Subject: Silicon etcher for 150 mm wafers

Hello,

Our sensor customers are small fabs and university labs. They need a single-wafer ICP plasma etcher with a load lock, so that the chamber stays under vacuum between wafers. We expect to sell 30 a year. Your cost should stay near $150,000 each. You are a vacuum-equipment workshop, and at this volume we won't pay for casting or moulding tools.

A standing operator loads one wafer by hand, 1100 to 1200 mm above the floor, and must be able to see it with the lock shut. The lock should vent in under a minute. Nothing may touch the wafer's front, and no metal may touch its back.

The process uses SF6, C4F8, oxygen and argon. We need 2 micrometres of silicon a minute, at 20 to 80 mTorr with 200 sccm of SF6 flowing. Before gas is let in, the chamber must get below 1e-5 mbar.

The whole machine, with its gas box and electronics, must stand on 4.0 x 1.2 m with its doors shut and weigh under 900 kg. It arrives in modules that pass a door 900 mm wide and 2000 mm high.

The site supplies 208 V three-phase at 32 A, air at 6 bar, nitrogen at 2 bar absolute, helium and chilled water. Its backing pumps connect by KF40 for the chamber and KF25 for the lock.

Anyone who opens the covers round the plasma source must find the RF dead. Process gas must stop if the gas box loses its extraction.

Regards,
Purchasing

---

**What the brief loads**

Three loads set most sizes. Air presses on everything that closes the vacuum: 24 kN on the lock's lid and 7.9 kN on the source's lid. SF6 must leave fast enough: 200 sccm is 3.4 mbar l/s, and at 20 mTorr (0.027 mbar) that asks for 127 l/s at the chamber. Fluorine and oxygen plasma attack whatever they meet, so the large surfaces round the plasma are alumina, aluminium nitride, sapphire and hard-anodised aluminium.

**A straight line, with the pump at the side**

Seen from above, lock, slit valve, chamber and pump line lie on one axis. The pump could hang under the chamber, but the wafer's electrode has to rise and fall there. With the wafer at 1150 mm, the electrode's drive reaches down to 277 mm and fills that space. The pump therefore goes on its own stand beside the chamber.

Control rack, gas box and generator cart continue the row, with cables on ladders behind. Separate modules also answer the door: with the control rack built on behind the lock, one frame would be 1.26 m deep.

**How wide the pump line must be**

The line is about 400 mm long. At 150 mm bore it passes some 680 l/s of air (12.1 d³/(l + 4d/3), in cm), or 303 l/s of heavier SF6 (times √(29/146)). In series with a 1000 l/s turbopump, 233 l/s remain. A 100 mm line would leave about 92 l/s, which is too little. A motor-driven throttle gate, which clears the bore when open, sets the pressure.

To reach base pressure, every shaft that enters the chamber or pump line from outside moves through a welded bellows.

**Chamber: aluminium, for the mass**

The finished chamber holds about 29 litres of metal. That is 80 kg in 6061 and about 235 kg in stainless steel, and the difference alone would take the machine past 900 kg. With no casting tools, the chamber is milled from a 440 x 440 x 317 mm billet. Half the block becomes chips, which is acceptable at 30 a year. A removable anodised liner takes the deposits.

**Source: ceramic in compression**

A flat coil over a flat window is the alternative. A 15 mm alumina window across the same opening would bend to about 12 MPa of tension (1.24 p r²/t²). A cylinder of 300 mm bore and 15 mm wall sees only 1.1 MPa of hoop compression (p r/t). It also leaves the lid free for the gas shower and a sight into the plasma. Quartz would be cheaper, but fluorine eats it.

Three turns of water-cooled copper tube surround the cylinder. The lid rests on the ceramic alone, under six sprung screws, so the shield's height tolerance can't load the ceramic.

**Holding a wafer that may not be touched**

A clamp ring would touch the front. Gravity won't do either: the helium that carries heat from the wafer to the chuck lifts with 20 N at 10 Torr, and the wafer weighs 0.3 N. The chuck is therefore electrostatic. Two buried molybdenum poles at ±1.5 kV lie under 0.4 mm of aluminium nitride. With a dielectric constant of 9 they pull with 5 kPa, over 70 N in all.

Three alumina pins lift the wafer 19.5 mm above the chuck, and the fork passes beneath. The electrode then rises 80 mm, to put the wafer 25 mm below the ceramic cylinder. Vacuum pulls on its bellows with 1560 N. An 80 mm air cylinder draws it down with 2720 N, and a sprung lock holds it there without air.

**One motor for a straight transfer**

A bought vacuum robot would take a large share of the cost aim. A linear slide would put a long sliding rail in the vacuum, close to the wafer. I use two 160 mm links with toothed belts on drums of 52 and 26 teeth. One geared stepper turns the shoulder 93 degrees, and the fork runs 428 mm in a straight line. Its tines are alumina. The steel holder behind them has a ledge that meets only the wafer's rim.

**A slit gate that doesn't drag its seal**

The gate has 540 mm of soft seal, which needs 1.5 N/mm, or 810 N. Sliding it shut would scrub the ring and shed particles. Instead the gate rises 1.5 mm clear of its seat and meets a stop; ramps of 8 to 1.5 then press it home. They cut the force to about 150 N before friction and 350 N with it, and a 32 mm cylinder gives 480 N. The throttle gate works the same way.

**A lock the operator can see into**

The lid opens by hand, helped by two gas springs, which costs less than a powered lid. Its window is 25 mm cast acrylic. Air bends it to about 4.5 MPa (0.46 p b²/t², b = 246 mm), against a strength near 70 MPa, or some 10 MPa under lasting load. Acrylic outgasses, but the lock is only roughed.

The window lies close to the hinge, over the wafer. Near the lid's middle it would show just over half of the wafer from straight above. The lid's hollow is therefore milled on the handle's side alone, up to 28 mm from the window's recess. It takes away the 0.39 kg m that the window's place near the hinge adds to the lid's moment, so the gas springs still balance it. The bar between hollow and window carries the air over 440 mm. I estimate 65 MPa and 1 mm of sag there (w l²/8 and 5 w l⁴/(384 E I), with 26 N/mm and 190,000 mm⁴), against a yield of 240 MPa.

The lock holds about 38 litres, with its throat and the hollows of its lid. Nitrogen enters through a 0.5 mm orifice for 10 s, so that the wafer isn't blown off the fork, and then through a 2 mm one as well. With 1.6 mm, real orifices that pass 85% of the ideal flow would take the whole minute.

**Making thirty a year**

Aluminium vacuum bodies are milled from solid, with corner radii that let a stiff cutter reach the floor; the lock's are 18 mm at 155 mm depth. Round flanges and shafts are turned. The process frame and pump stand are sawn 50 x 40 x 3 mm tube, welded and painted. Panels are laser-cut and, where they turn a corner, folded with inside radii equal to the sheet. Ceramics are fired, and ground where they seal or fit.

Pump, gauges, flow controllers, generators, capacitors, motors, seals and all but one of the air cylinders are bought. Rails, gate pins, rod bushes and one size of bellows each serve in several places.

**Order of assembly**

The process frame comes first, then the chamber, electrode and bias match. Slit valve, pump line and pump stand follow, then the source and its match. The lock is built on its own cabinet and rolled up to the slit valve. Racks, gas box and lines come last, and the last covers close after the wiring.

**Check against the brief**

- Loading height: met, 1150 mm. Access is tight: the lid opens only 30 degrees and the wafer lies near its hinge, which leaves the hand about 140 mm over the wafer's middle. A trial with gloves must show that this is enough, or the hinge must open further.
- Wafer visible: met; from straight above, the lid's window shows all of it, and ends 3 mm beyond its edge.
- Lock vent: to be tested; about 50 s is estimated (10 s, then 37 bar l at 0.93 bar l/s). At 85% of the ideal flow the orifices pass 1.13 bar l/s from 2 bar, but some 2.4 m of 4 mm hose leaves about 1.65 bar at the valve. The test must also show that the wafer stays on the fork.
- Front untouched, no metal on the back: met on fork, pins and chuck.
- Gases: met; four lines, with flow controllers of 100 to 300 sccm.
- Etch rate and base pressure: to be tested.
- 20 to 80 mTorr at 200 sccm: to be tested; 233 l/s estimated against 127 needed.
- Floor: met, 3.54 x 0.99 m.
- Door: met; the widest module is about 615 mm and the tallest 1758 mm.
- Mass: estimated at 790 kg dry, to be weighed.
- Supply: met for power; all circuits together draw about 5.5 kW, and the feed gives 11.5 kW. Air, nitrogen, helium and chilled water have their couplings. But the coil needs 2 l/min of deionised water: the buyer must offer it, or a closed loop must be added.
- Backing pumps: met, KF40 and KF25.
- Source covers: met; the three shield sheets and the match lid each have a switch in the RF chain.
- Extraction: met; a draught switch is in series with the gas valves.
- Cost: not costed; the parts list must be priced before release. The one-motor arm, hand-worked lid, air cylinders, shared pieces and lack of casting tools serve it.

Weak spots, which stay open:

- A seized pump rotor can twist with 4 kN m, so the stand must be bolted to the floor. The pump can't roll away until those anchors are undone. We must ask the buyer whether the floor takes 13.3 kN at each anchored foot.
- The chuck's face is glazed on in a second firing, and that joint needs proving.
- I estimate the coil at 380 ohm. If coil and plasma together show less than about 1.3 ohm of resistance, full power exceeds the tuning capacitor's 15 kV. The unlit coil shows about 0.4 ohm, so the generator must be limited to 300 W until the plasma lights.
- The gas shower's plate is held by four stainless steel screws, whose heads face the plasma and still need alumina caps.
- Under the chamber the end panel is just screwed. It can stay so, since the large frame panels' folded corners cover its screws. Those two and the two bay panels each have a switch, all in series, because the electrode, driven up with as much as 4.6 kN under vacuum, is within reach behind them and the throttle's crosshead moves. An open panel cuts the current to the lifts' pilots. The electrode's pilot has a detent, though, so a stroke under way runs on; valves that block its cylinder's air must be added.
- The relay that frees the RF also stops the throttle's motor when a panel is open. The throttle gate therefore stays where it is whenever that relay is open, as when the cooling water fails or the chamber is above 1 mbar. To let it shut then, its motor must depend on the panels' switches alone.
- The lock's blanked side ports sit 92 mm off the wafer's home position, so they can't yet pass wafers to another module.

design.py (build123d, millimetres) builds the pieces and their assembly, and ends with product, the parts list, where each made piece names the folder of its shop programs. Part 1 of 14:

FILE: design.py
"""Single-wafer ICP plasma etcher: load lock, slit valve, chamber, source, pump line, gas box and racks."""

import functools
import math

from build123d import *


def radial(r, angle, centre=(0, 0)):
    return centre[0] + r * math.cos(math.radians(angle)), centre[1] + r * math.sin(math.radians(angle))


def circle_of(count, d, start=0, centre=(0, 0)):
    return [radial(d / 2, start + 360 * k / count, centre) for k in range(count)]


def grid(us, vs):
    return [(u, v) for u in us for v in vs]


def both(half, middle=0):
    return middle - half, middle + half


# ---- Sizes

# Datums: x and y from the chamber's axis, z from the floor. The wafer travels along +x.
WAFER_D, WAFER_T, WAFER_FLAT, WAFER_Z = 150, 0.675, 57.5, 1150  # SEMI M1 wafer, and its underside on the fork
CHAMBER_HALF, CHAMBER_Z0, CHAMBER_Z1 = 220, 893, 1210
FRAME_X0, FRAME_X1, FRAME_HALF = -197, 527, 250
CASTOR_H, SKIN, SEAM = 75, 1.5, 1  # castor height, panel thickness, gap between panels
FOOT_STEM, LIGHT_WALL = 12, 2  # thread of castors and feet; wall of light tubes
RING_WEB = 3.9  # ISO 1609 and ISO 2861 centring rings
KF = {25: (40, 26.2, 28), 40: (55, 41.2, 44)}  # ISO 2861: outside, recess, tube
ISO_K = {160: (180, 153, 159), 200: (240, 213, 219)}  # ISO 1609: outside, recess, tube
ISO_T = 12
GAS_TUBE, GAS_BEND = (6.35, 0.9), 14  # 1/4 inch tube: outside, wall; its bend radius
PITCH = {3: 0.5, 4: 0.7, 5: 0.8, 6: 1, 8: 1.25, 10: 1.5, 12: 1.75, 30: 1.5}
CLEARANCE = {3: 3.4, 4: 4.5, 5: 5.5, 6: 6.6, 8: 9, 10: 11}
SOCKET = {3: 2.5, 4: 3, 5: 4, 6: 5, 8: 6, 10: 8}
HEADS = {  # standard; diameter and height of the head
    "Cap": ("ISO4762", {3: (5.5, 3), 4: (7, 4), 5: (8.5, 5), 6: (10, 6), 8: (13, 8), 10: (16, 10)}),
    "Button": ("ISO7380", {3: (5.7, 1.65), 4: (7.6, 2.2), 5: (9.5, 2.75), 6: (10.5, 3.3)}),
    "Sunk": ("ISO10642", {3: (6.72, 1.86), 4: (8.96, 2.48)}),
}
GROOVE_DEPTH, GLAND_DEPTH, GROOVE_WIDTH = 0.75, 0.85, 1.3  # in cords: O-rings are squeezed 25% in a face, 15% on a rod or piston
SOFT_GROOVE_DEPTH, DOVETAIL_MOUTH, DOVETAIL_ANGLE = 0.8, 0.94, 30
ROD_D, LEAD_IN = 12, 1  # valve rods; chamfer of spigots and bores
BELLOWS = {"valve": (30, 15), "electrode": (155, 125), "pins": (20, 10), "throttle": (30, 15), "foreline": (KF[40][2], 36)}  # outside, inside

# Load lock cabinet
CAB_X0, CAB_X1, CAB_HALF, CAB_TOP, DECK_Z = -960, -318, 290, 1010, 1030
CAB_POST, CAB_RAIL, CAB_WALL = 45, 25, 2.5
CAB_WAIST = (CASTOR_H + CAB_TOP) / 2
POST_HOLE, POST_HOLES = 6, grid([CAB_X1 - 36], both(355, CAB_WAIST))
CAB_MID, CAB_IN = (CAB_X0 + CAB_X1) / 2, CAB_HALF - CAB_POST
CAB_CASTORS, CAB_FEET = grid(both(224, CAB_MID), both(218)), grid((CAB_X0 + CAB_POST / 2, CAB_X1 - CAB_POST / 2), both(CAB_HALF - CAB_POST / 2))
DOOR_X0, DOOR_X1, DOOR_Z0, DOOR_Z1, DOOR_DEEP = CAB_X0 + CAB_POST + 5, CAB_X1 - CAB_POST - 2, CASTOR_H + CAB_RAIL + 1.6, CAB_TOP - CAB_RAIL - 1, 20
DOOR_PIVOT, DOOR_PIN_SEAT, DOOR_OPEN = (DOOR_X0 + 12, 11 - CAB_HALF), 5.98, 114
LATCH_X, LATCH_W, LATCH_Z0, LATCH_Z1, PAWL_Z = -432, 52, 855, 970, 882
DOCK_Y, DOCK_Z, BUFFER = 100, 130, (-180, 462)  # screws of the cable tray; middle of the buffer

GEAR_PLATE_X, GEAR_PLATE_T, GEAR_PLATE_Z0, GEAR_PLATE_Z1 = -925, 3, 300, 760

# Load lock
LOCK_X0, LOCK_X1, LOCK_HALF, LOCK_FLOOR, LOCK_TOP, LOCK_WALL = -840, -300, 240, 1055, 1210, 20
LOCK_MID, LOCK_IN = (LOCK_X0 + LOCK_X1) / 2, LOCK_HALF - LOCK_WALL
NOSE_X, NOSE_HALF, NOSE_Z0, NOSE_Z1 = -270, 200, 1040, 1200
ARCH_W, ARCH_Z0, ARCH_Z1 = 336, 1100, 1175
SIDE_SLIT_X, SIDE_SLIT_W, SIDE_SLIT_H = -520, 236, 46  # SEMI E21 slit for 200 mm
SLIT_R, SLIT_SPARE = 5, 2.5  # corner radius; width added at each end to clear the standard's rectangle
BLANK_X0, BLANK_X1, BLANK_Z0, BLANK_Z1, BLANK_T = -768, -372, 1092, 1196, 10
FALSE_FLOOR_Z, FALSE_FLOOR_T, SIGHT_X, SIGHT_D = 1115, 3, -402, 52
FLOOR_PILLARS = [*grid([-795], both(190)), (-560, 0)]
LOCK_PORTS = [(-480, 110), (-480, -110), (-590, -120)]  # pump, gauge, vent
STUB_L, PORT_BORE, SHAFT_BORE = 40, 24, 16
LID_SENSOR, SENSOR_D, SENSOR_L, LEAD_HOLE = (LOCK_X0 + 7, 9 - LOCK_HALF), 6.5, 18, 4
EYE_THREAD, EYE_DEPTH, LOCK_EYES = 10, 20, grid(both(190, LOCK_MID), both(150))  # for eye bolts, under the false floor
LOCK_LINE, LOCK_LINE_Z, PIPE_CLAMP_Z, PIPE_BEND = (GEAR_PLATE_X + 18, 110), 170, 340, 56
LID_TOP, LID_X1, LID_RECESS, LID_OPEN, LID_HOLE = 1242, -240, 16, 30, (-325, 1224)
PANE_X0, PANE_X1, PANE_HALF, PANE_T, PANE_LAP, PANE_FRAME_T = -580, -350, 166, 25, 16, 5
PANE_PLAY, PANE_FLOAT = 0.5, 0.2  # room for the pane to grow sideways; the gap between its rim and the frame
LID_POCKETS, LID_POCKET_HALF = [(-816, -625)], 208  # it balances the window, which lies near the hinge
HINGE, HINGE_Y0, HINGE_Y1 = (-289, 1199), 202, 215
PIVOT_D, PIVOT_THREAD, HINGE_BUSH_L = 12, 10, 10  # shoulder screws of hinges and struts: 180 MPa in their necks
STRUT_TOP, STRUT_FOOT, STRUT_Y, STRUT_BARREL = (-248, 1199), (-265, 918), 252.5, 212
CATCH_X, CATCH_Z, ROLLER_D, CATCH_PIN = LOCK_X0 - 12, 1164, 20, 6
LEAF_T, CATCH_RAMP, CATCH_PRELOAD = 1, 45, 11  # the leaf bears so far under the rollers, and is bent so much further than it sits
BRACKET_T, BRACKET_Y = 8, 150  # the struts' brackets

# Transfer arm: two links, kept on a straight line by toothed belts on drums of 2 : 1
SHOULDER, LINK_L, LINK_T, HOME_ANGLE = (-655, 0), 160, 11, 114
UPPER_Z, FOREARM_Z, BLADE_Z, BLADE_T, BLADE_HALF = 1120, 1132, 1144, 4, 43
BIG_TEETH, SMALL_TEETH, TOOTH_PITCH, CORD_RISE, TOOTH_GAP, TOOTH_DEPTH = 52, 26, 3, 0.38, 1.8, 1.25  # HTD 3M
DRUM_BIG, DRUM_SMALL = (round(teeth * TOOTH_PITCH / math.pi - 2 * CORD_RISE, 2) for teeth in (BIG_TEETH, SMALL_TEETH))
BAND_W, BAND_T, DRUM_RIM = 6, 1.2, 2.6  # a belt's width and back; what the flange under it adds to a drum's diameter
IDLER, IDLER_D, IDLER_THROW = (47, 24), 16, 2.5  # on its link. As drawn it stretches the belt by 0.6, to 35 N; its eccentric gives 0.2 to 1.1
IDLER_PIVOT, GAUGE_HOLE = (IDLER[0] + IDLER_THROW, IDLER[1]), 3.5  # a gauge pushes the idler through the hole with 6.5 N while its screw is tightened
RIM_Z, DRUM_Z0, DRUM_Z1 = 0.5, 1.3, 7.5  # flange and teeth, over the underside of their link
POST_DRUM_Z = FOREARM_Z - UPPER_Z - 8  # the forearm's underside, over the foot of the elbow post
COLUMN_D, COLUMN_SPIGOT = 34, 3  # the column is centred in the lock's floor
ELBOW_SEAT, COLUMN_FLANGE = 1.5, 5  # the shoulder under the elbow's bearings; the foot of the column
FORK_X, HOLDER_X, HEEL_X, TINE_TIP_X = -428, -556, -505, -397  # wafer's middle at home; the holder's back and hollow
LEDGE_H, LEDGE_GAP = 1, 0.2  # the holder's ledge, against which the wafer's flat and rim are laid
ELBOW = radial(LINK_L, HOME_ANGLE, SHOULDER)
WRIST = radial(LINK_L, -HOME_ANGLE, ELBOW)
ARM_SWING = HOME_ANGLE - math.degrees(math.acos((WRIST[0] - FORK_X - SHOULDER[0]) / (2 * LINK_L)))
ARM_ANGLES = [ARM_SWING * k / 24 for k in range(25)]
FORK_STATIONS = [FORK_X - WRIST[0] + radial(2 * LINK_L, HOME_ANGLE - angle, SHOULDER)[0] for angle in ARM_ANGLES]  # the wafer's middle, from home to the chuck
LANTERN_Z0, LANTERN_Z1, FLAG_Z, FLAG_R, FLAG_BORE = 911, 965, 919, 19, 12.02
SENSOR_GAP, SENSOR_NUT = 1, 23  # from a home sensor's tip to its flag, and to its lock nut
LANTERN_D = 2 * (FLAG_R + SENSOR_GAP + SENSOR_NUT)  # the lock nut bears on its rim
WRIST_SEAT, WRIST_TOP, WRIST_BORE, RETAINER_D = 4.5, 9.5, 30.99, 46  # seat of the wrist bearing in the forearm
WRIST_LAND = WRIST_TOP - 0.15  # both rings stand proud, so that retainer and blade clamp them

# Process frame and pump stand: tube 50 x 40 x 3
RAIL_W, RAIL_H, RAIL_WALL, BASE_Z, GUSSET, GUSSET_T = 40, 50, 3, 90, 73, 5
FRAME_IN, BASE_TOP, TOP_RAIL_Z = FRAME_HALF - RAIL_W, BASE_Z + RAIL_H, CHAMBER_Z0 - RAIL_H
POST_X0, POST_X1, INNER_POST_X, BEARER_T = 224, 274, -155, 12
FRAME_CASTORS, FOOT_Y = grid((-106, 439), both(FRAME_HALF - 25)), 150
NOTCH_X0, NOTCH_X1, NOTCH_Z, NOTCH_STEP, TAB = 0, 148, 200, 174, (180, 183)
BAY_TOP, BAY_T, BAY_SEAM, BAY_X, BAY_Z, BAY_SWITCH_Z = 860, 3, 284, 382, 571, 330
AIR_UNIONS, BAY_PLUG, BAY_SOCKET, BAY_HOLE = [(346 + 31 * k, -166) for k in (-1, 0, 1)], (362, -213), (467, -193), (406, -180)
WATER_X, WATER_Y, WATER_Z, WATER_D = both(21, 107), -285, 944, 9.5
WATER_PATH, WATER_BEND = [(WATER_X[0], y, z) for y, z in ((WATER_Y, WATER_Z + 4), (WATER_Y, BASE_TOP + 18), (-170, BASE_TOP + 18))], 24
AIR_THREAD, WATER_THREAD = (12, 1), (14, 1)  # diameter, pitch
STAND_X0, STAND_X1, STAND_TOP = 557, 967, 808
STAND_MID = (STAND_X0 + STAND_X1) / 2
STAND_CASTORS = grid(both(117, STAND_MID), both(FRAME_HALF - 25))
FRAME_FEET = grid((FRAME_X0 + RAIL_W / 2, FRAME_X1 - RAIL_W / 2), both(FOOT_Y))
STAND_FEET = grid((STAND_X0 + RAIL_W / 2, STAND_X1 - RAIL_W / 2), both(FOOT_Y))
SOLE_L, SOLE_W, SOLE_T, SOLE_HOLES = 130, 60, 15, grid(both(45), [0])  # the stand's outer feet are anchored to the floor
CRADLE_HALF, CRADLE_Y, CRADLE_LOW, CRADLE_HIGH = 146, 128, 857, 900

# Chamber
BORE_D, FLOOR_Z, FLOOR_HOLE, SMALL_BEVEL, BIG_BEVEL = 350, 915, 145, 22, 70
SLIT_W, SLIT_H = 222, 32  # SEMI E21 low slit for 200 mm
VIEW, VIEW_D, VIEW_RING_D, WINDOW_D, WINDOW_T, GAUGE_Z = (0, 1128), 40, 90, 56, 6, 1125
COVER_X0, COVER_X1, COVER_Z1, COVER_HOLES = -160, 209, 1073, [(-136, 922), (186, 922)]
HEATER, HEATER_T, WALL_PROBE = (-110, 110, 945, 1055), 8, (-128, 1000)
CHAMBER_EYES, LINER_D, LINER_T = circle_of(4, 484, 45), BORE_D - 1, 2
G_EIGHTH, G_THREE_EIGHTHS = (9.73, 0.907), (16.66, 1.337)  # ISO 228 pipe threads: diameter, pitch
REAR_PORTS, REAR_PORT_BORE, REAR_PORT_L = grid([100], (1104, 1146, 1184)), 8, 84  # vent, roughing gauge, relief valve
LINER_PORTS = [(0, 52, FLOOR_Z + 12, 1067), (180, 84, 1133, 1167), (90, 14, 1107, 1149), (270, 14, 1107, 1149), (315, 9, 1112, 1138), (55, 6, 1096, 1192)]  # bearing, arc, heights

# Both gates hang by pins in the ramps of a carrier. A spring holds them clear of the seat until they meet the roof; then the ramps press them square on it
GATE_LIFT, GATE_RAMP, GATE_PIN, RAMP_SPARE = 1.5, 8, 5, 1
GATE_SPRING_D, GATE_SPRING_WIRE, GATE_SPRING_COILS, GATE_SPRING_FREE, GATE_SPRING_L = 10, 1.2, 12, 42, 26  # 35 N shut, 17 N lifted; a gate weighs 8 N
SPRING_WAY = 7.5  # half width of the spring's pocket

# Slit valve: the carrier runs up behind two guides
SLIT_X, SLIT_STROKE, WELL_X = -248, 60, -231
SLIT_GATE_X, SLIT_GATE_HALF, SLIT_GATE_H = -262, 135, 56  # the carrier's back
SLIT_BACK_T, SLIT_CHEEK, SLIT_SPRING_Z, SLIT_PINS = 8, 10, 1148, grid([-244], both(14, WAFER_Z))
WELL_Z0, WELL_Z1 = 1058, 1182
SLIT_BOLT_X, SLIT_BOLT_HOLES = -233, grid(both(NOSE_HALF - 9), (1092, WAFER_Z))  # the valve's bolts lie in the air, outside the rings of both its faces
GUIDE_SEAT_X = -255  # the steps at the well's ends, in which the guides' screws end blind
GATE_LEAD, GATE_LEAD_ANGLE = 5, 20  # the bevel that leads the carrier in behind its guides
OVERTRAVEL = 2  # stroke that a cylinder has to spare, so that seats and stops end the travel
YOKE_HALF, YOKE_T, YOKE_Z0, SHELF_Z, SLIT_BELLOWS_Z = 150, 46, 792, 900, 982

# Lower electrode, lowered
LIFT_STROKE, PIN_STROKE = 80, 20
CHUCK_D, CHUCK_Z, PUCK_D, PUCK_Z = 146, 1138, 166, 1128
FLAT_DEPTH = (WAFER_D - math.sqrt(WAFER_D ** 2 - WAFER_FLAT ** 2)) / 2  # the wafer's flat looks to the lock; fork, chuck, helium groove and skirt follow it
HELIUM_LAND, HELIUM_GROOVE = 4, 2
HANDOVER = WAFER_Z - CHUCK_Z  # lift of the pins at which the fork takes the wafer
FOIL_T, PIN_SINK = 0.2, 0.5  # the foil under the puck; how far the lowered pins lie under the chuck's face
PLATE_D, PLATE_Z, PLATE_BASE_Z = 190, 1112, 1100
INSULATOR_D, INSULATOR_Z, DISH_D, DISH_Z = 210, 1088, 220, 1076
STEM_D, STEM_BORE, BELLOWS_Z = 114, 108, 930
SERVICE_R, PINS, PIN_D = 46, circle_of(3, 40), 3
HELIUM, RF_ROD = radial(SERVICE_R, 0), radial(SERVICE_R, 180)
PUCK_RIM, SKIRT_BORE, SKIRT_LIP, SKIRT_CROWN = PUCK_Z + 3, CHUCK_D + 0.6, PUCK_Z + 7, CHUCK_Z - 0.5
CLAMP_RING_Z = SKIRT_LIP - 2  # this gap is too narrow for a plasma, and leaves the ring 45 pF against the wafer's 135
DIELECTRIC_T, POLE_T, POLE_GAP, POLE_SET_BACK, PLUNGER_D = 0.4, 0.2, 2, 2, 2  # 1.5 kV pull with 5 kPa, 72 N in all; 10 Torr of helium lift with 20 N
DIELECTRIC_Z = CHUCK_Z - DIELECTRIC_T
POLE_Z = DIELECTRIC_Z - POLE_T
COOLANT, CONTACTS = [radial(SERVICE_R, a) for a in both(28)], [radial(SERVICE_R, a) for a in both(110)]
SPIDER_Z, PIN_HOUSING_Z, PIN_BELLOWS_Z0, PIN_BELLOWS_Z1, PIN_MOUNT_Z = 1070, 1060, 1010, 1048, 950
PIN_BUSH_D, PIN_BUSH_Z, PIN_MOUNT_THREAD = 12, 1058, 30
PIN_SHANK_D, PIN_SEAT_Z = 9, PIN_BUSH_Z - PIN_STROKE - 1  # above its shank the pin rod runs in the bush
COUPLER_Z0, COUPLER_Z1 = PIN_MOUNT_Z + 19, PIN_BELLOWS_Z0 - 16
CARRIAGE_X, CARRIAGE_Y, CARRIAGE_Z0, CARRIAGE_Z1, CARRIAGE_T, BULKHEAD_T = 125, 90, 585, 735, 15, 8
GUIDES, GUIDE_D, GUIDE_Z0, SLEEVE_L, BUSH_D, BUSH_L = grid([0], both(135)), 20, 507, 55, 32, 42
BUSH_FLANGE_D, BUSH_FLANGE_T, BUSH_HOLES = 54, 8, circle_of(4, 43, 45)

# Pump line
PUMP_AXIS, PUMP_BORE, TEE_L, VALVE_L, CONE_L = (0, 992), 150, 172, 66, 97
TEE_X0 = CHAMBER_HALF + RING_WEB
VALVE_X0 = TEE_X0 + TEE_L + RING_WEB
GATE_X, CONE_X0 = VALVE_X0 + VALVE_L / 2, VALVE_X0 + VALVE_L + RING_WEB
TURBO_X0 = CONE_X0 + CONE_L + RING_WEB
VALVE_D, NECK_T, NECK_HALF, NECK_Z, CLAW_CIRCLE, CLAW_H = 225, 40, 105, 730, 200, 22  # ISO-F160
GATE_D, GATE_T, GATE_SLOT, GATE_STROKE = 170, 8, 24, 168  # its seat is on the pump's side
CARRIER_HALF, RIB_Y, GATE_ROD, GATE_PINS = 20, 28, (GATE_X - 5, 0), grid([GATE_X - 4], both(52, PUMP_AXIS[1]))
NECK_FLANGE_T, ROD_BUSH_D, ROD_BUSH_L, CROSSHEAD_GUIDE = 15, 15, 16, 45
BONNET_Z, THROTTLE_BELLOWS_Z, CROSSHEAD_Z, MOTOR_PLATE_Z = 715, 655, 629, 437
THROTTLE_GUIDES, LEAD_SCREW, LEAD = grid([GATE_X], both(72)), (GATE_X, 34), 2
BYPASS_X, BYPASS_Y, BYPASS_SEAT, BYPASS_FLANGE, BYPASS_END, BYPASS_D, BYPASS_STROKE = 300, -119, 90, 150, 280, 105, 15
POPPET_T, BYPASS_BORE, BYPASS_BONNET, BYPASS_PISTON, BYPASS_SPRING, BYPASS_ROOF = 8, 80, 172, 186, 202, 272  # along the valve, from the pump axis
PENNING_X, PENNING_Z = 332, PUMP_AXIS[1] + PUMP_BORE / 2 + 20
TURBO_D, TURBO_NECK_D, TURBO_L, FORE_X, FORE_Z = 240, 222, 340, 762, 836
ANCHOR_X, ANCHOR_T, ANCHOR_WATER, TURBO_WATER_X = TURBO_X0 + TURBO_L, 8, grid([180], (992, 1040)), (810, 730)  # the chiller's hoses plug in at the anchor: supply, return
HEADER_BRACKET_T, HAND_HOLE = 4, (120, 220)
HEADER, HEADER_X0, HEADER_X1, BYPASS_JOINT_Z = (BYPASS_Y, 340), 400, 950, 815
ELBOW_BEND, DUMP_Y, FORE_GAUGE_Y = 45, -27, 34
DUMP_PORT = radial(ELBOW_BEND, 225, (FORE_X + ELBOW_BEND, HEADER[1] + ELBOW_BEND))  # the chuck's helium is pumped away here
PURGE_X, PURGE_BOX = 690, (506, 624, -50, 30, 1143, 1181)

# Source
SOURCE_RING_D, SHIELD_Z0, SOURCE_FLOOR, SHIELD_Z1, SHIELD_TOP_T = 446, 1229, 1247, 1437, 16
SHIELD = [(-245, -95), (-90, -250), (70, -250), (245, -160)]  # the front half in plan
SHIELD_ROWS, SHIELD_POST = (1238, 1315, 1392), 16
SHIELD_SWITCH_Z, SHIELD_SWITCH_THREAD, THERMOSTAT = 1265, (8, 1), (215, 80)
VENT_R, VENT_W, VENTS = 229, 8, [(180, -65, 65), (135, -50, 50), (225, -50, 50), (90, -18, 62), (270, -62, 18)]  # the fan's air leaves under the shield: bearing, ends
SOURCE_EYES = [(-162, -162), (62, -238), (232, -105)]  # and their mirror images
CERAMIC_D, CERAMIC_BORE, CERAMIC_Z1, PLENUM_D, PLENUM_H = 330, 300, 1420, 200, 4
CERAMIC_Z0, CERAMIC_SEAT = SOURCE_FLOOR - 4, CERAMIC_D + 0.6  # a recess centres the cylinder's ground foot
LID_FLOAT, LID_STUDS, STUD_SEAT_Z, STUD_SHANK, STUD_HEAD = 1, circle_of(6, 400, 30), 1442, 8, 14  # the lid rests on the cylinder alone, so far over the shield
SOURCE_LID_D, SOURCE_LID_Z, GAS_INLET, HANDLE_X, HANDLE_PITCH = 436, 1450, (54, -60), 150, 100
COIL_R, COIL_TUBE, COIL_Z0, COIL_PITCH, COIL_TURNS, COMB_ANGLES = 175, 8, 1282, 33, 3, (60, 180, 300)
ENDPOINT_BOX = (-128, -30, -130, -60, 1450, 1486)
ENDPOINT_FOOT = 8
ENDPOINT_SIGHT, ENDPOINT_BORE = (-86, -96), 12  # it looks down past the shower plate into the plasma
WINDOW_SEAT, WINDOW_SEAT_Z = WINDOW_D + 0.5, SOURCE_LID_Z - WINDOW_T - 0.2  # the O-ring holds its window up against it

# Matching networks
MATCH_X0, MATCH_X1, MATCH_X2, MATCH_HALF, MATCH_Z0, MATCH_Z1, MATCH_SKIN = 245, 557, 625, 160, 1227, 1433, 2
TUNER_MOUNT_L, CAPACITOR_L, CAPACITOR_TURNS, STRAP_W, STRAP_T, STRAP_Y = 32, 100, 20, 20, 1.5, -25
SOURCE_TUNERS, SOURCE_JACK = [(-60, COIL_Z0), (60, COIL_Z0 + COIL_TURNS * COIL_PITCH)], (40, 1275)
CAPACITOR_D = 68  # as the source's shunt it brings 2.9 ohm to 50 at 950 pF, 1 ohm at 1640 and the unlit coil's 0.4 ohm at 2610
TUNE_D = 74  # the source's series capacitor cancels the coil's 380 ohm at 31 pF, and takes 10 kV peak at 1000 W
GUARD_SOCKET, MATCH_WATER = (300, 1275), [(390, 1300), (345, 1345)]  # in the match's rear wall; water in, out
BIAS_TUNERS, BIAS_JACK, BIAS_COIL, BIAS_COIL_R = grid(both(42), [640]), (-42, 705), (-80, 622), 25
SOURCE_HELIX, BIAS_HELIX = (COIL_R, COIL_PITCH, COIL_TURNS, COIL_TUBE, 1, 15), (BIAS_COIL_R, 12, 7, 5, 0, 20)  # radius, pitch, turns, stock, wall, degrees over
BIAS_STRAP_Z = BIAS_TUNERS[0][1] + CAPACITOR_D / 2 + 2

# Control rack, gas box and generator cart, each from the middle of its front
RACK_AT, GAS_AT, CART_AT = (1400, -200), (1880, -320), (2308, -240)
UNIT, PANEL_HALF, EAR_X, PANEL_T = 44.45, 241.3, 232.5, 3  # IEC 60297
RACK_HALF, RACK_FRONT, RACK_BACK, RACK_STILE, RACK_Z0, RACK_UNITS = 297, -20, 660, 54, 146, 35
RACK_Z1 = RACK_Z0 + RACK_UNITS * UNIT
UPRIGHT_T = 6
RACK_SLOTS = {"Foot blank": (0, 4), "Computer": (4, 14), "Narrow blank": (14, 15), "Pump controller": (15, 18), "Pressure panel": (18, 20),
              "Operator panel": (20, 27), "Distribution panel": (27, 31), "Mains panel": (31, 35)}
BREAKER_X, BREAKER_POLES, BREAKER_PITCH, STOP_BUTTON, KEY_SWITCH = 24, 18, 18, (65, 1152), (65, 1082)
FRONT_EDGES, FRONT_PITCH, TIMER_SPAN, RACK_HANDLE_X, LONG_HANDLE_Z, LONG_HANDLE_PITCH = (-205, -145, -5, 135, 205), 70, (1209, 1310), 215, 452, 225
BUTTON_THREAD, GLAND_THREAD, SOCKET_THREAD = (22, 1), (16, 1.5), (16, 0.75)  # diameter, pitch
N_THREAD, GENERATOR_JACK_X = (15.88, 1.058), 150  # IEC 61169-16, 5/8-24
RACK_CASTORS = grid(both(245, RACK_AT[0]), (RACK_AT[1] + 35, RACK_AT[1] + RACK_BACK - 55))
GAS_HALF, GAS_DEEP, GAS_SHELVES, GAS_STILE, GAS_RECESS = 154, 520, (135, 1035, 1335), 25, 60
GLAND_X, GLAND_Z, GLAND_PITCH, GLANDS, GAS_LINES, EXHAUST = 84, 942, 51, 7, 4, (-2, 926)
SPARE_GLAND_Z, PLUG_PITCH, FOOT_SLOT_Z, FOOT_SLOT_PITCH, GAS_BOND = 443, 48, 150, 29, (-105, 207)
FACE_THREAD, FACE_NOSE, FACE_MALE, FACE_DEPTH, FACE_NUT = (14.29, 1.411), (12.2, 4.8), 15.7, 12, 20.6  # 1/4 face seal, 9/16-18: the gasket, 0.7 thick, lies on a bead 12.7 inside the nut
STICK_BASE, GLAND_L, WELD_SOCKET, MANIFOLD_DEEP = 12.7, 42, 6, 24  # from the gas line to the mounting panel
CART_HALF, CART_DEEP, CART_Z0, CART_Z1, CART_POST, CART_TUBE = 268, 502, 56, 800, 42, 25
CART_SLOTS = {"Source generator": (90, 312), "Bias generator": (314, 470), "Match controller": (472, 560)}
EAR_PITCHES, CART_PLUG_HOLES = (146.05, 101.6, 76.2), (130, 320, 510, 700)  # IEC 60297 ears; heights of the holes in the posts' faces
CASE_DEEP = {"Computer": 320, "Pump controller": 350, "Source generator": 450, "Bias generator": 380, "Match controller": 300,
             "Heater controller": 100, "Leak monitor": 110, "Hour meter": 60, "Pressure controller": 230}
CART_CASTORS = grid(both(190, CART_AT[0]), (CART_AT[1] + 75, CART_AT[1] + CART_DEEP - 75))

# Boards, gear and lines
BOARD_T, BOARD_POST, BOARD_W, BOARD_RIM, HEADER_ROW, HEADER_GAP = 1.6, 10, 100, 5, -39, 9
BOARD_L = {"Lock board": 160, "Bay board": 300, "Gas board": 200}
POST_THREAD, EARTH_THREAD = 3, 6
DETECTOR_PLAN, DETECTOR_POSTS, DETECTOR_HEADER, DETECTOR_HOLE = (-44, 24, -21, 21), [(-39, -16), (19, 16)], (-34, 14), 6.4
FEED_TUBE, FEED_BEND, FAN_AT, FAN_SIDE, FAN_T = (4.76, 0.8), 12, (345, 0), 120, 25  # 3/16 inch tube: outside, wall
SOURCE_SOCKET, BIAS_SOCKETS, FINGER_X, FINGER_Y, FINGER_Z = (105, 1275), grid((8, 40, 72), [712]), 205, 22, 505
SERVICE_PORTS = grid((-62, -38, -14, 14, 38), [700])  # pins up, pins down, water in, helium, water out
HOSE_POST = (13 - CARRIAGE_X, -14)  # a standoff under the yoke plate, to which these hoses are tied
SERVICE_X, SERVICE_Y0, SERVICE_Y1, SERVICE_Z0, SERVICE_Z1, SERVICE_WINDOW = 272, -30, 208, 128, 855, (-10, 140, 170, 260)
BAR_D, BAR_BEND, BAR_SPAN, BAR_RISE, TIE_BRIDGE, TIE_SLOT = 6, 12, 544, 80, 8, (10, 4)  # lacing bars; the bridge between two slots that takes a cable tie
BAR_FOOT, BAR_FLAT, BAR_FLAT_W, BAR_FLAT_T, BAR_RUN_OUT = 45, 20, 11.8, 2.4, 7.2  # a lacing bar's foot, and its flattened end
BAY_BAR, HOSE_BAR_Y, RISER_TOP, FLOOR_BAR, FLOOR_BAR_X, LOCK_BAR = (SERVICE_X + BAR_RISE, 150), 75, 1180, (85, 205), -120, (-345, -60, 720)
BAY_WAYS, HEADER_WAY = [(BAY_BAR[0] + 22, BAY_BAR[1]), (BAY_BAR[0], HOSE_BAR_Y - 13)], (HEADER[0], HEADER[1] + 42)
GROMMET_HOLE, GROMMET_BORE = 30, 25
LADDER_L, LADDER_W, LADDER_H, LADDER_X0, LADDER_Y, LANE_PITCH, RUNG_PITCH, LADDER_HOLE_Z = 630, 180, 20, 50, 570, 32, 126, -12
GAS_LINE_Y, GAS_LINE_Z, CLIP_H, CLIP_REACH, UNION_L, UNION_GAP = LADDER_Y - 2 * LANE_PITCH, LADDER_H + 8, 8, 12, 60, 46
RAIL_HALF, RAIL_DEEP, RAIL_L, RAIL_HOLES = 17.5, 7.5, 340, grid(both(162), [0])  # EN 60715 top-hat rail 35 x 7.5
RACK_GEAR_X, RACK_GEAR_PLAN, RAIL_Y, RAIL_ZS = -275, (190, 610, 980, 1695), 400, (1560, 1340, 1120)
RACK_BARS = [(450, 685), (560, 685), (160, 1340)]  # signals, mains, panels
GAS_PLATE_Y, GAS_PLATE_ZS, GAS_BAR, GAS_WAY, GAS_FEED, PURGE_STICK = 150, (1240, 520), (-131, 290), (-109, 288), (-132, 317), (-55, 767)

ALU, ALU_SHEET, STEEL, STEEL_SHEET = "aluminium 6061-T6", "aluminium 5052-H32", "mild steel S235", "steel DC01"
SS304, SS316, ALUMINA, NITRIDE = "stainless steel 304L", "stainless steel 316L", "ceramic Al2O3", "ceramic AlN"
GREY, CREAM, BLACK, IVORY = "#aeb1ad paint", "#d3d6cb paint", "black plastic", "#efeee6 plastic"
YELLOW_ZINC, HARD_ANODISED, BLACK_ANODISED = "#b5a650 zinc steel", "#6f726e anodised aluminium", "#1c1c1c anodised aluminium"
BRIGHT, SATIN, TAN, BOARD_GREEN, NITRIDE_GREY = "stainless steel", "aluminium", "#b9a98c plastic", "#1f6b3a plastic", "#b8b4a6 plastic"


# ---- Features. Each works on the open BuildPart. A sketch square to x has (y, z), to y (x, z), to z (x, y).

CUT, HERE = Mode.SUBTRACT, Location()
X, Y, Z = Vector(1, 0, 0), Vector(0, 1, 0), Vector(0, 0, 1)
AXES = {"x": (X, Y, Z), "y": (Y, X, Z), "z": (Z, X, Y)}


def spot(axis, a, u=0, v=0):
    along, first, second = AXES[axis[-1]]
    return along * a + first * u + second * v


def way(axis):
    return spot(axis, -1 if axis[0] == "-" else 1)


def facing(axis, a, u=0, v=0):
    """The place whose own z points along that axis."""
    return Location(Plane(spot(axis, a, u, v), x_dir=AXES[axis[-1]][1], z_dir=way(axis)))


def swung(angle, axis="z", centre=(0, 0)):
    """A turn about a line along that axis."""
    pivot = spot(axis, 0, *centre)
    return Pos(pivot) * Rot(*spot(axis, angle)) * Pos(-pivot)


def oblong(u0, u1, v0, v1, r=0):
    return [(u0, v0, r), (u1, v0, r), (u1, v1, r), (u0, v1, r)]


def square(side, centre=(0, 0), r=0):
    return oblong(*both(side / 2, centre[0]), *both(side / 2, centre[1]), r)


def hexagon(flats, centre=(0, 0)):
    return circle_of(6, flats / math.cos(math.radians(30)), 0, centre)


def symmetric(half):
    """An outline from its half on one side of v = 0."""
    return [*half, *((c[0], -c[1], *c[2:]) for c in reversed(half))]


def slot(a, b, w):
    """The outline of a slot of width w between two centres."""
    angle = math.degrees(math.atan2(b[1] - a[1], b[0] - a[0]))
    return [(*radial(w / math.sqrt(2), angle + turn, end), w / 2) for end, turn in ((a, 135), (a, 225), (b, -45), (b, 45))]


def flatted(d, z, centre=(0, 0)):
    """A disc with a flat, whose edge keeps one distance from the wafer's."""
    return Pos(*centre, z) * (Face(Wire.make_circle(d / 2)) - sketch(oblong(-d, FLAT_DEPTH - d / 2, -d, d), "z", 0)).face()


def rounded_wire(points, radii, closed):
    """Lines through the points, with an arc of its radius at each corner."""
    corners = []
    for k, (point, r) in enumerate(zip(points, radii)):
        if not r:
            corners.append((point, None, point))
            continue
        back, on = (points[k - 1] - point).normalized(), (points[(k + 1) % len(points)] - point).normalized()
        half = math.acos(back.dot(on)) / 2
        leg = r / math.tan(half)
        corners.append((point + back * leg, point + (back + on).normalized() * (r / math.sin(half) - r), point + on * leg))
    edges = []
    for k, (start, middle, end) in enumerate(corners):
        if middle is not None:
            edges.append(Edge.make_three_point_arc(start, middle, end))
        following = corners[(k + 1) % len(corners)][0]
        if (closed or k + 1 < len(corners)) and (following - end).length > 1e-6:
            edges.append(Edge.make_line(end, following))
    return Wire(edges)


def sketch(outline, axis, a):
    """A face from corners (u, v) or (u, v, radius)."""
    return Face(rounded_wire([spot(axis, a, *c[:2]) for c in outline], [c[2] if len(c) > 2 else 0 for c in outline], True))


def pad(axis, a, b, *outlines, mode=Mode.ADD):
    extrude([sketch(outline, axis, min(a, b)) for outline in outlines], abs(b - a), dir=way(axis), mode=mode)


def pocket(axis, a, b, *outlines):
    pad(axis, a, b, *outlines, mode=CUT)


def block(x0, x1, y0, y1, z0, z1, mode=Mode.ADD):
    pad("z", z0, z1, oblong(x0, x1, y0, y1), mode=mode)


def boss(d, axis, a, b, *centres, mode=Mode.ADD):
    discs = [Face(Wire.make_circle(d / 2, Plane(facing(axis, min(a, b), *c)))) for c in centres or [(0, 0)]]
    extrude(discs, abs(b - a), dir=way(axis), mode=mode)


def bore(d, axis, a, b, *centres):
    boss(d, axis, a, b, *centres, mode=CUT)


def turned(profile, *places, mode=Mode.ADD):
    """Revolves corners (diameter, height) or (diameter, height, radius) about the z of each place."""
    solid = revolve(sketch([(c[0] / 2, *c[1:]) for c in profile], "y", 0), Axis.Z, mode=Mode.PRIVATE).solid()
    add([place * solid for place in places or [HERE]], mode=mode)


def steps(start, *lands, hole=0):
    """The profile of a stepped shaft or sleeve from lands (diameter, height at which it ends)."""
    profile = [(hole, start)]
    for d, end in lands:
        profile += [(d, profile[-1][1]), (d, end)]
    return [*profile, (hole, profile[-1][1])]


def stud(d, shoulder, tip):
    """The corners of a threaded end, from its relief at the shoulder over its lead-in to the axis."""
    pitch = math.copysign(PITCH[d], tip - shoulder)
    core = d - 1.5 * PITCH[d]
    return [(core, shoulder), (core, shoulder + 2 * pitch), (d, shoulder + 2 * pitch), (d, tip - 0.75 * pitch), (core, tip), (0, tip)]


def beside(line, t):
    """The line that runs t to the left of this one."""
    points = [Vector(*c) for c in line]
    lefts = [Z.cross(q - p).normalized() for p, q in zip(points, points[1:])]
    return [tuple(point + (before + after) * (t / (1 + before.dot(after))))[:2] for point, before, after in zip(points, [lefts[0], *lefts], [*lefts, lefts[-1]])]


def folded(line, t, axis, a, b, r=None):
    """Bent sheet whose one face follows the line; the metal lies to its left. The inside radius is t unless given."""
    r = r or t
    turns_left = [(q[0] - p[0]) * (s[1] - q[1]) > (q[1] - p[1]) * (s[0] - q[0]) for p, q, s in zip(line, line[1:], line[2:])]
    near = zip(line, [0, *(r + t * left for left in turns_left), 0])
    far = zip(beside(line, t), [0, *(r + t * (not left) for left in turns_left), 0])
    pad(axis, a, b, [(*c, radius) for c, radius in (*near, *reversed(list(far)))])


def tray(axis, floor, rim, u0, u1, v0, v1, t):
    """Sheet with four flanges and relieved corners, by its outside sizes."""
    first, second = (name for name in "xyz" if name != axis)
    for across, along, (p, q), (a, b) in ((first, second, (u0, u1), (v0, v1)), (second, first, (v0, v1), (u0, u1))):
        line = [(p, rim), (p, floor), (q, floor), (q, rim)][:: 1 if rim > floor else -1]
        folded(line if across < axis else [c[::-1] for c in reversed(line)], t, along, a + 2 * t, b - 2 * t)


def box_tube(axis, a, b, u0, u1, v0, v1, wall):
    pad(axis, a, b, oblong(u0, u1, v0, v1, wall))
    pocket(axis, a, b, oblong(u0 + wall, u1 - wall, v0 + wall, v1 - wall))


def pipe(points, d, wall, r):
    """Tube, or rod if it has no wall, bent through the points at the centre-line radius r."""
    points = [Vector(*c) for c in points]
    end = Plane(points[0], z_dir=points[1] - points[0])
    section = Face(Wire.make_circle(d / 2, end), [Wire.make_circle(d / 2 - wall, end)] if wall else [])
    sweep(section, rounded_wire(points, [0, *[r] * (len(points) - 2), 0], False))


def kf_flange(size, length, *places):
    """ISO 2861 flange with its tube; the face lies at each place and looks along its z."""
    outside, recess, tube = KF[size]
    back = 3 + (outside - tube) / 2 * math.tan(math.radians(15))
    turned([(recess, 0), (outside, 0), (outside, -3), (tube, -back), (tube, -length), (tube - 4, -length), (tube - 4, -2.5), (recess, -2.5)], *places)


def iso_flange(size, place):
    """ISO 1609 clamp flange with its claw groove; the face lies at the place and looks along its z."""
    outside, recess, _ = ISO_K[size]
    turned(steps(-ISO_T, (outside, 0), hole=recess), place)
    turned(steps(-ISO_T, (outside - 5, 2 - ISO_T), hole=outside - 15), place, mode=CUT)


def clear(*sets, at=HERE):
    """Clearance holes for sets of screws, with their counterbores or countersinks; at: the datum of the piece."""
    for screws in sets:
        hole, (head, high) = CLEARANCE[screws.d], HEADS[screws.head][1][screws.d]
        profile = steps(-screws.length, (hole, 0), *([(head + 1, screws.sunk)] if screws.sunk else []))
        if screws.head == "Sunk":
            profile = [(0, -screws.length), (hole, -screws.length), (hole, (hole - head) / 2), (head, 0), (0, 0)]
        turned(profile, *(at.inverse() * place for place in screws.places), mode=CUT)


def tap(*sets, at=HERE):
    """Tapped holes for sets of screws, drilled four pitches past their tips."""
    for screws in sets:
        turned(steps(-screws.length - 4 * PITCH[screws.d], (screws.d, 0)), *(at.inverse() * place for place in screws.places), mode=CUT)


def groove(*seals):
    for seal in seals:
        add([place * seal.room() for place in seal.places], mode=CUT)


def tie_bridges(*places):
    """Two slots at each place, on the face of a sheet; the bundle runs along the place's x."""
    with Locations(*places), GridLocations(0, TIE_BRIDGE + TIE_SLOT[1], 1, 2):
        Box(*TIE_SLOT, 2 * GEAR_PLATE_T, mode=CUT)


SHELLS = {  # the sockets of bought units: length, width, height
    "lead": (6, 6, 2), "fitting": (11, 11, 8), "M8": (8, 8, 7), "M12": (12, 12, 9), "M23": (23, 23, 12),
    "D-sub 9": (17, 8.4, 6), "D-sub 15": (25.3, 8.4, 6), "D-sub 25": (39, 8.4, 6), "C13": (31, 23, 3), "C19": (40, 33, 3),
}


class Socket:
    """Where a plug, lead or hose meets a bought unit. The place looks out along its z, and a row of terminals lies along its x.
    A socket that the unit's own shape holds has no shell."""

    def __init__(self, by, place, shell=True, ways=0, **words):
        self.by, self.place, self.ways, self.words = by, place, ways, words
        self.shell = shell and (SHELLS.get(by) or SHELLS.get(by.split()[0]))
        self.mouth = place * Pos(0, 0, self.shell[2] if self.shell else 0)

    def draw(self):
        if self.shell:
            long, wide, high = self.shell
            if long == wide:
                turned(steps(-1, (wide, high), hole=6 * (self.by == "fitting")), self.place)
            else:
                add(self.place * Solid.extrude(sketch(oblong(*both(long / 2), *both(wide / 2), 2.5), "z", 0), Z * high))
        if self.by == "ferrule":
            with Locations(self.place), GridLocations(self.words["pitch"], 0, self.ways, 1):
                Box(0.6 * min(self.words["pitch"], 10), 5, 8, mode=CUT)


def terminals(ways, pitch, place, by="ferrule"):
    return Socket(by, place, ways=ways, pitch=pitch)


def sockets_of(name):
    for socket in SOCKETS[name].values():
        socket.draw()


# ---- The parts list

PIECES = {}


class Piece:
    """One line of the parts list. With places it is drawn about its own origin; without, it is dimensioned
    from the machine's datums (or those of the cabinet at), takes its middle as origin, and each move in also gives a further copy."""

    def __init__(self, name, entry, places=None, also=(), at=HERE, on="frame", threads=(), takes=()):
        self.name, self.entry, self.threads, self.takes, self.own = name, entry, list(threads), takes, places is not None
        self.moves = list(places) if self.own else [at * move for move in (HERE, *also)]
        self.bodies = [on] * len(self.moves) if isinstance(on, str) else list(on)
        PIECES[name] = self

    def __call__(self, draw):
        self.draw = functools.cache(draw)
        self.make = functools.wraps(draw)(functools.cache(lambda: Part([Pos(-self.origin) * s for s in self.draw().solids()])))
        return self.make

    @functools.cached_property
    def box(self):
        return self.draw().bounding_box()

    @functools.cached_property
    def origin(self):
        return Vector() if self.own else Vector(*(round(c, 3) for c in self.box.center()))

    @property
    def places(self):
        return [move * Pos(self.origin) for move in self.moves]

    @property
    def names(self):
        return [f"{self.name}-{k + 1}" for k in range(len(self.moves))]

    def extend(self, places, on):
        """Adds copies of a standard part, and gives their names."""
        self.moves += places
        self.bodies += [on] * len(places) if isinstance(on, str) else [body for body in on for _ in range(len(places) // len(on))]
        return self.names[-len(places):]

    def listed(self):
        threads = self.threads + [t for screws in self.takes for t in screws.threads_in(self.box)]
        threads = [{**t, "from": t["from"] - self.origin, "to": t["to"] - self.origin} for t in threads]
        return {**self.entry, **({"threads": threads} if threads else {})}


def made(name, material, finish, flags=None, **more):
    return Piece(name, {"folder": name.lower().replace(" ", "_"), "material": material, "finish": finish, **(flags or {})}, **more)


def bought(name, what, finish, grams, flags=None, **more):
    return Piece(name, {"bought": what, "finish": finish, "grams": grams, **(flags or {})}, **more)


def thread(d, axis, a, b, centre=(0, 0), male=False, pitch=None):
    return {"male": male, "d": d, "pitch": pitch or PITCH[d], "from": spot(axis, a, *centre), "to": spot(axis, b, *centre)}


def make_screw(head, d, length, vented):
    across, high = HEADS[head][1][d]
    tip = min(0.12 * d, 0.6)
    crown = {"Cap": [(d, 0), (across, 0), (across, 0.9 * high), (0.9 * across, high), (0, high)],
             "Button": [(d, 0), (across, 0), (across, 0.15 * high), (0.75 * across, 0.8 * high, 0.4 * d), (0.42 * across, high), (0, high)],
             "Sunk": [(d, -high), (across, 0), (0, 0)]}[head]
    with BuildPart() as p:
        turned([(0, -length), (d - 2 * tip, -length), (d, tip - length), *crown])
        pocket("z", crown[-1][1] - 0.55 * high, crown[-1][1], hexagon(SOCKET[d] * (1 if head == "Cap" else 0.8)))
        if vented:
            bore(d / 4, "z", -length, high)
    return p.part


class Screws:
    """A set of like screws, such as "Cap M6x20": the heads look along axis and bear at seat; sunk is the depth of their counterbores.
    Those that stand in blind holes in the vacuum are vented along their axis."""

    def __init__(self, kind, axis, seat, centres, sunk=0, on="frame", at=(HERE,), vented=False):
        self.head, size = kind.split()
        self.d, self.length = map(int, size[1:].split("x"))
        self.sunk, self.travel = sunk, self.length + sunk + 2
        self.places = [move * facing(axis, seat, *c) for move in at for c in centres]
        name = f"Vented {self.head.lower()} screw {size}" if vented else f"{self.head} screw {size}"
        if name not in PIECES:
            entry = {"bought": f"{HEADS[self.head][0]} {size}", "material": "stainless steel 316", "finish": BRIGHT}
            Piece(name, entry, places=[])(functools.partial(make_screw, self.head, self.d, self.length, vented))
        self.names = PIECES[name].extend(self.places, on)

    def threads_in(self, box):
        """The tapped holes that a bought unit of that size has for them."""
        within = lambda point: all(lo - 0.1 <= c <= hi + 0.1 for lo, c, hi in zip(box.min, point, box.max))
        depths = [k / 2 for k in range(int(2 * (self.length + 3 * PITCH[self.d])) + 1)]
        runs = [[point for depth in depths if within(point := (place * Pos(0, 0, -depth)).position)] for place in self.places]
        return [{"male": False, "d": self.d, "pitch": PITCH[self.d], "from": run[0], "to": run[-1]} for run in runs if len(run) > 2]

class Seal:
    """An FKM O-ring in a face that looks along axis. size: its bore, or (width, height, radius) of its middle line in an oblong groove."""

    rise, compound = 0.5 - GROOVE_DEPTH, "FKM"

    def __init__(self, size, cord, axis, face, centre=(0, 0), on="frame", at=(HERE,)):
        self.size, self.cord, self.round, self.travel = size, cord, not isinstance(size, tuple), 2 * cord
        self.places = [move * facing(axis, face, *centre) * Pos(0, 0, self.rise * cord) for move in at]
        inside = size if self.round else round((2 * size[0] + 2 * size[1] - 8 * size[2]) / math.pi + 2 * size[2] - cord)
        name = f"Seal {inside}x{cord}"
        if name not in PIECES:
            what = f"ORING {inside}x{cord}" if self.round and self.compound == Seal.compound else f"{self.compound} O-ring {inside} x {cord}" + ", laid in an oblong groove" * (not self.round)
            Piece(name, {"bought": what, "material": "rubber FKM", "finish": "black rubber"}, places=[])(self.make_ring)
        self.names = PIECES[name].extend(self.places, on)

    def line(self, out, z):
        if self.round:
            return Wire.make_circle((self.size + self.cord) / 2 + out, Plane.XY.offset(z))
        return sketch(oblong(*both(self.size[0] / 2 + out), *both(self.size[1] / 2 + out), self.size[2] + out), "z", z).outer_wire()

    def room(self):
        half, floor = GROOVE_WIDTH * self.cord / 2, -self.cord / 2
        return Solid.extrude(Face(self.line(half, floor), [self.line(-half, floor)]), Z * (0.5 - self.rise) * self.cord)

    def make_ring(self):
        with BuildPart() as p:
            if self.round:
                Torus((self.size + self.cord) / 2, self.cord / 2)
            else:
                line = self.line(0, 0)
                sweep(Face(Wire.make_circle(self.cord / 2, Plane(line @ 0, z_dir=line % 0))), line)
        return p.part


class SoftSeal(Seal):
    """A soft ring for a gate, squeezed 20% by 1.5 N a millimetre."""

    rise, compound = 0.5 - SOFT_GROOVE_DEPTH, "55 Shore FKM"


class HollowSeal(SoftSeal):
    """A ring of tube with a 0.6 wall: 15 N at the catch bring the lid on it all round, and the air's weight does the rest. Its bore is not drawn"""

    compound = "hollow FKM"


class DovetailSeal(Seal):
    """A round ring that hangs in its groove, whose mouth is narrower than the cord."""

    def section(self):
        """The groove's corners: radius, and height over the ring's middle."""
        middle, deep, mouth = (self.size + self.cord) / 2, GROOVE_DEPTH * self.cord, DOVETAIL_MOUTH * self.cord / 2
        floor, foot = -self.cord / 2, mouth + deep * math.tan(math.radians(DOVETAIL_ANGLE))
        return [(middle - foot, floor), (middle + foot, floor), (middle + mouth, floor + deep), (middle - mouth, floor + deep)]

    def room(self):
        return Solid.revolve(sketch(self.section(), "y", 0), 360, Axis.Z)


class RadialSeal(Seal):
    """An O-ring that seals on the diameter d, at a height along the z of a place: in a piston if it is the smaller, else round a rod."""

    rise = 0

    def __init__(self, size, cord, d, height, place, on="frame"):
        super().__init__(size, cord, "+z", height, on=on, at=[place])
        self.ends = sorted((d, d + 2 * GLAND_DEPTH * cord * (-1 if size + cord < d else 1)))

    def room(self):
        half = GROOVE_WIDTH * self.cord / 2
        inner, outer = (Wire.make_circle(d / 2, Plane.XY.offset(-half)) for d in self.ends)
        return Solid.extrude(Face(outer, [inner]), Z * 2 * half)


def copies(name):
    return [place * PIECES[name].make() for place in PIECES[name].places]


def named(name):
    """All copies of a piece, or the one copy that is named."""
    return PIECES[name].names if name in PIECES else [name]


@functools.cache
def room_of(copy):
    name, _, number = copy.rpartition("-")
    box = PIECES[name].box
    return (PIECES[name].moves[int(number) - 1] * Solid.make_box(*box.size, Plane(box.min))).bounding_box()


def joined(how, name, *others):
    """Joins each copy of a piece to those copies of the others that it lies against."""
    def against(a, b):
        shared = sorted(min(p, q) - max(r, s) for p, q, r, s in zip(a.max, b.max, a.min, b.min))
        return shared[0] > -0.2 and (shared[1] > 1.6 or shared[1] * shared[2] > 1500)
    return [[a, b, how] for a in named(name) for other in others for b in named(other) if a != b and against(room_of(a), room_of(b))]


def put(name, side, travel, only=None):
    """One step for each copy, or for those whose numbers are given. "A + B" are the parts of one bought unit.
    side: the way it comes from, or a list of straight moves from its place outward."""
    sets = list(zip(*(named(part) for part in name.split(" + "))))
    move = {"path": side} if isinstance(side, list) else {"from": way(side) if isinstance(side, str) else side, "travel": travel}
    return [{"put": list(s), **move} for k, s in enumerate(sets, 1) if not only or k in only]


def fit(*sets, share=(1, 1), further=0, then=(), singly=False):
    """Steps that put screws or seals in along their own axes; share (k, n) takes the k-th of n equal lots.
    further and then lengthen their way outward, along the axis and by more moves."""
    order = []
    for items in sets:
        lot, sides = len(items.names) // share[1], {}
        for name, place in list(zip(items.names, items.places))[(share[0] - 1) * lot:share[0] * lot]:
            sides.setdefault(tuple(round(c, 5) + 0.0 for c in Plane(place).z_dir), []).append(name)
        for side, names in sides.items():
            move = {"path": [Vector(side) * (items.travel + further), *then]} if then else {"from": side, "travel": items.travel + further}
            order += [{"put": step, **move} for step in ([[name] for name in names] if singly else [names])]
    return order


def built(name, side, travel, *order):
    """A sub-assembly that is built aside and then put in."""
    return [{"group": name, "steps": list(order)}, *put("@" + name, side, travel)]


def joint(name, kind, on, at, axis, span=None, **more):
    """A joint that moves the body of the same name."""
    return {"name": name, "type": kind, "on": on, "moves": name, "at": at, "axis": axis, **({"range": span} if span else {}), **more}


def stop(name, at, *between):
    return {"joint": name, "at": at, "between": between}


def drive(name, fixed, moving, rated, peak, speed, **more):
    return {"joint": name, "by": [fixed, moving], "rated": rated, "peak": peak, "speed": speed, **more}


# ---- Load lock cabinet

CAB_TURN, CAB_FLIP = swung(180, "z", (CAB_MID, 0)), swung(180, "x", (0, CAB_WAIST))
DOORS, PAWLS = ["front door", "rear door"], ["front latch", "rear latch"]
CAB_RISE = Pos(0, 0, CAB_TOP - CAB_RAIL - CASTOR_H)
DECK_PLAN = oblong(CAB_X0, CAB_X1, -CAB_HALF, CAB_HALF, 3)
DECK_OPENING = oblong(LOCK_X0 + 30, LOCK_X1 - 70, -190, 190, 20)
DECK_SCREWS = Screws("Button M6x12", "-z", CAB_TOP - CAB_WALL, grid(both(170, CAB_MID), [-CAB_IN - 12]), sunk=CAB_RAIL - CAB_WALL, at=[HERE, CAB_TURN])
CAB_END_SCREWS = Screws("Button M5x10", "+x", CAB_X1 + SKIN, grid(both(CAB_IN + 10), (*both(360, CAB_WAIST), *both(120, CAB_WAIST))), at=[HERE, CAB_TURN])
DOCK_TRAY_SCREWS = Screws("Button M6x12", "+x", CAB_X1 + SKIN + 2, grid(both(DOCK_Y), [DOCK_Z]))
BUFFER_SCREWS = Screws("Cap M5x20", "-x", CAB_X1, grid([BUFFER[0]], both(25, BUFFER[1])))
STRUT_BRACKET_SCREWS = Screws("Cap M6x25", "+x", CAB_X1 + SKIN + BRACKET_T, grid((*both(BRACKET_Y + 12), *both(205)), [CAB_TOP - CAB_RAIL / 2]))
PIPE_CLAMP_SCREWS = Screws("Cap M6x25", "+x", LOCK_LINE[0] + 4, grid(both(20, LOCK_LINE[1]), [PIPE_CLAMP_Z]), sunk=14)
LATCH_SCREWS = Screws("Button M3x6", "+y", SKIN - CAB_HALF, grid(both(19, LATCH_X), [LATCH_Z1 - 10]), on=DOORS, at=[HERE, CAB_TURN])


@made("Cabinet post", STEEL, GREY, also=[CAB_TURN, CAB_FLIP, CAB_TURN * CAB_FLIP])
def make_cabinet_post():
    """Sawn and drilled."""
    with BuildPart() as p:
        box_tube("z", CASTOR_H, CAB_TOP, CAB_X1 - CAB_POST, CAB_X1, -CAB_HALF, -CAB_IN, CAB_WALL)
        bore(POST_HOLE, "y", -CAB_HALF, CAB_WALL - CAB_HALF, *POST_HOLES)
        tap(CAB_END_SCREWS)
    return p.part


@made("Cabinet sill", STEEL, GREY, also=[CAB_TURN, CAB_RISE, CAB_TURN * CAB_RISE])
def make_cabinet_sill():
    """Sawn, drilled and reamed; one lies under each door and one over it."""
    with BuildPart() as p:
        box_tube("x", CAB_X0 + CAB_POST, CAB_X1 - CAB_POST, -CAB_HALF, -CAB_IN, CASTOR_H, CASTOR_H + CAB_RAIL, CAB_WALL)
        bore(DOOR_PIN_SEAT, "z", CASTOR_H, CAB_TOP, DOOR_PIVOT)
        clear(DECK_SCREWS, at=CAB_RISE)
    return p.part
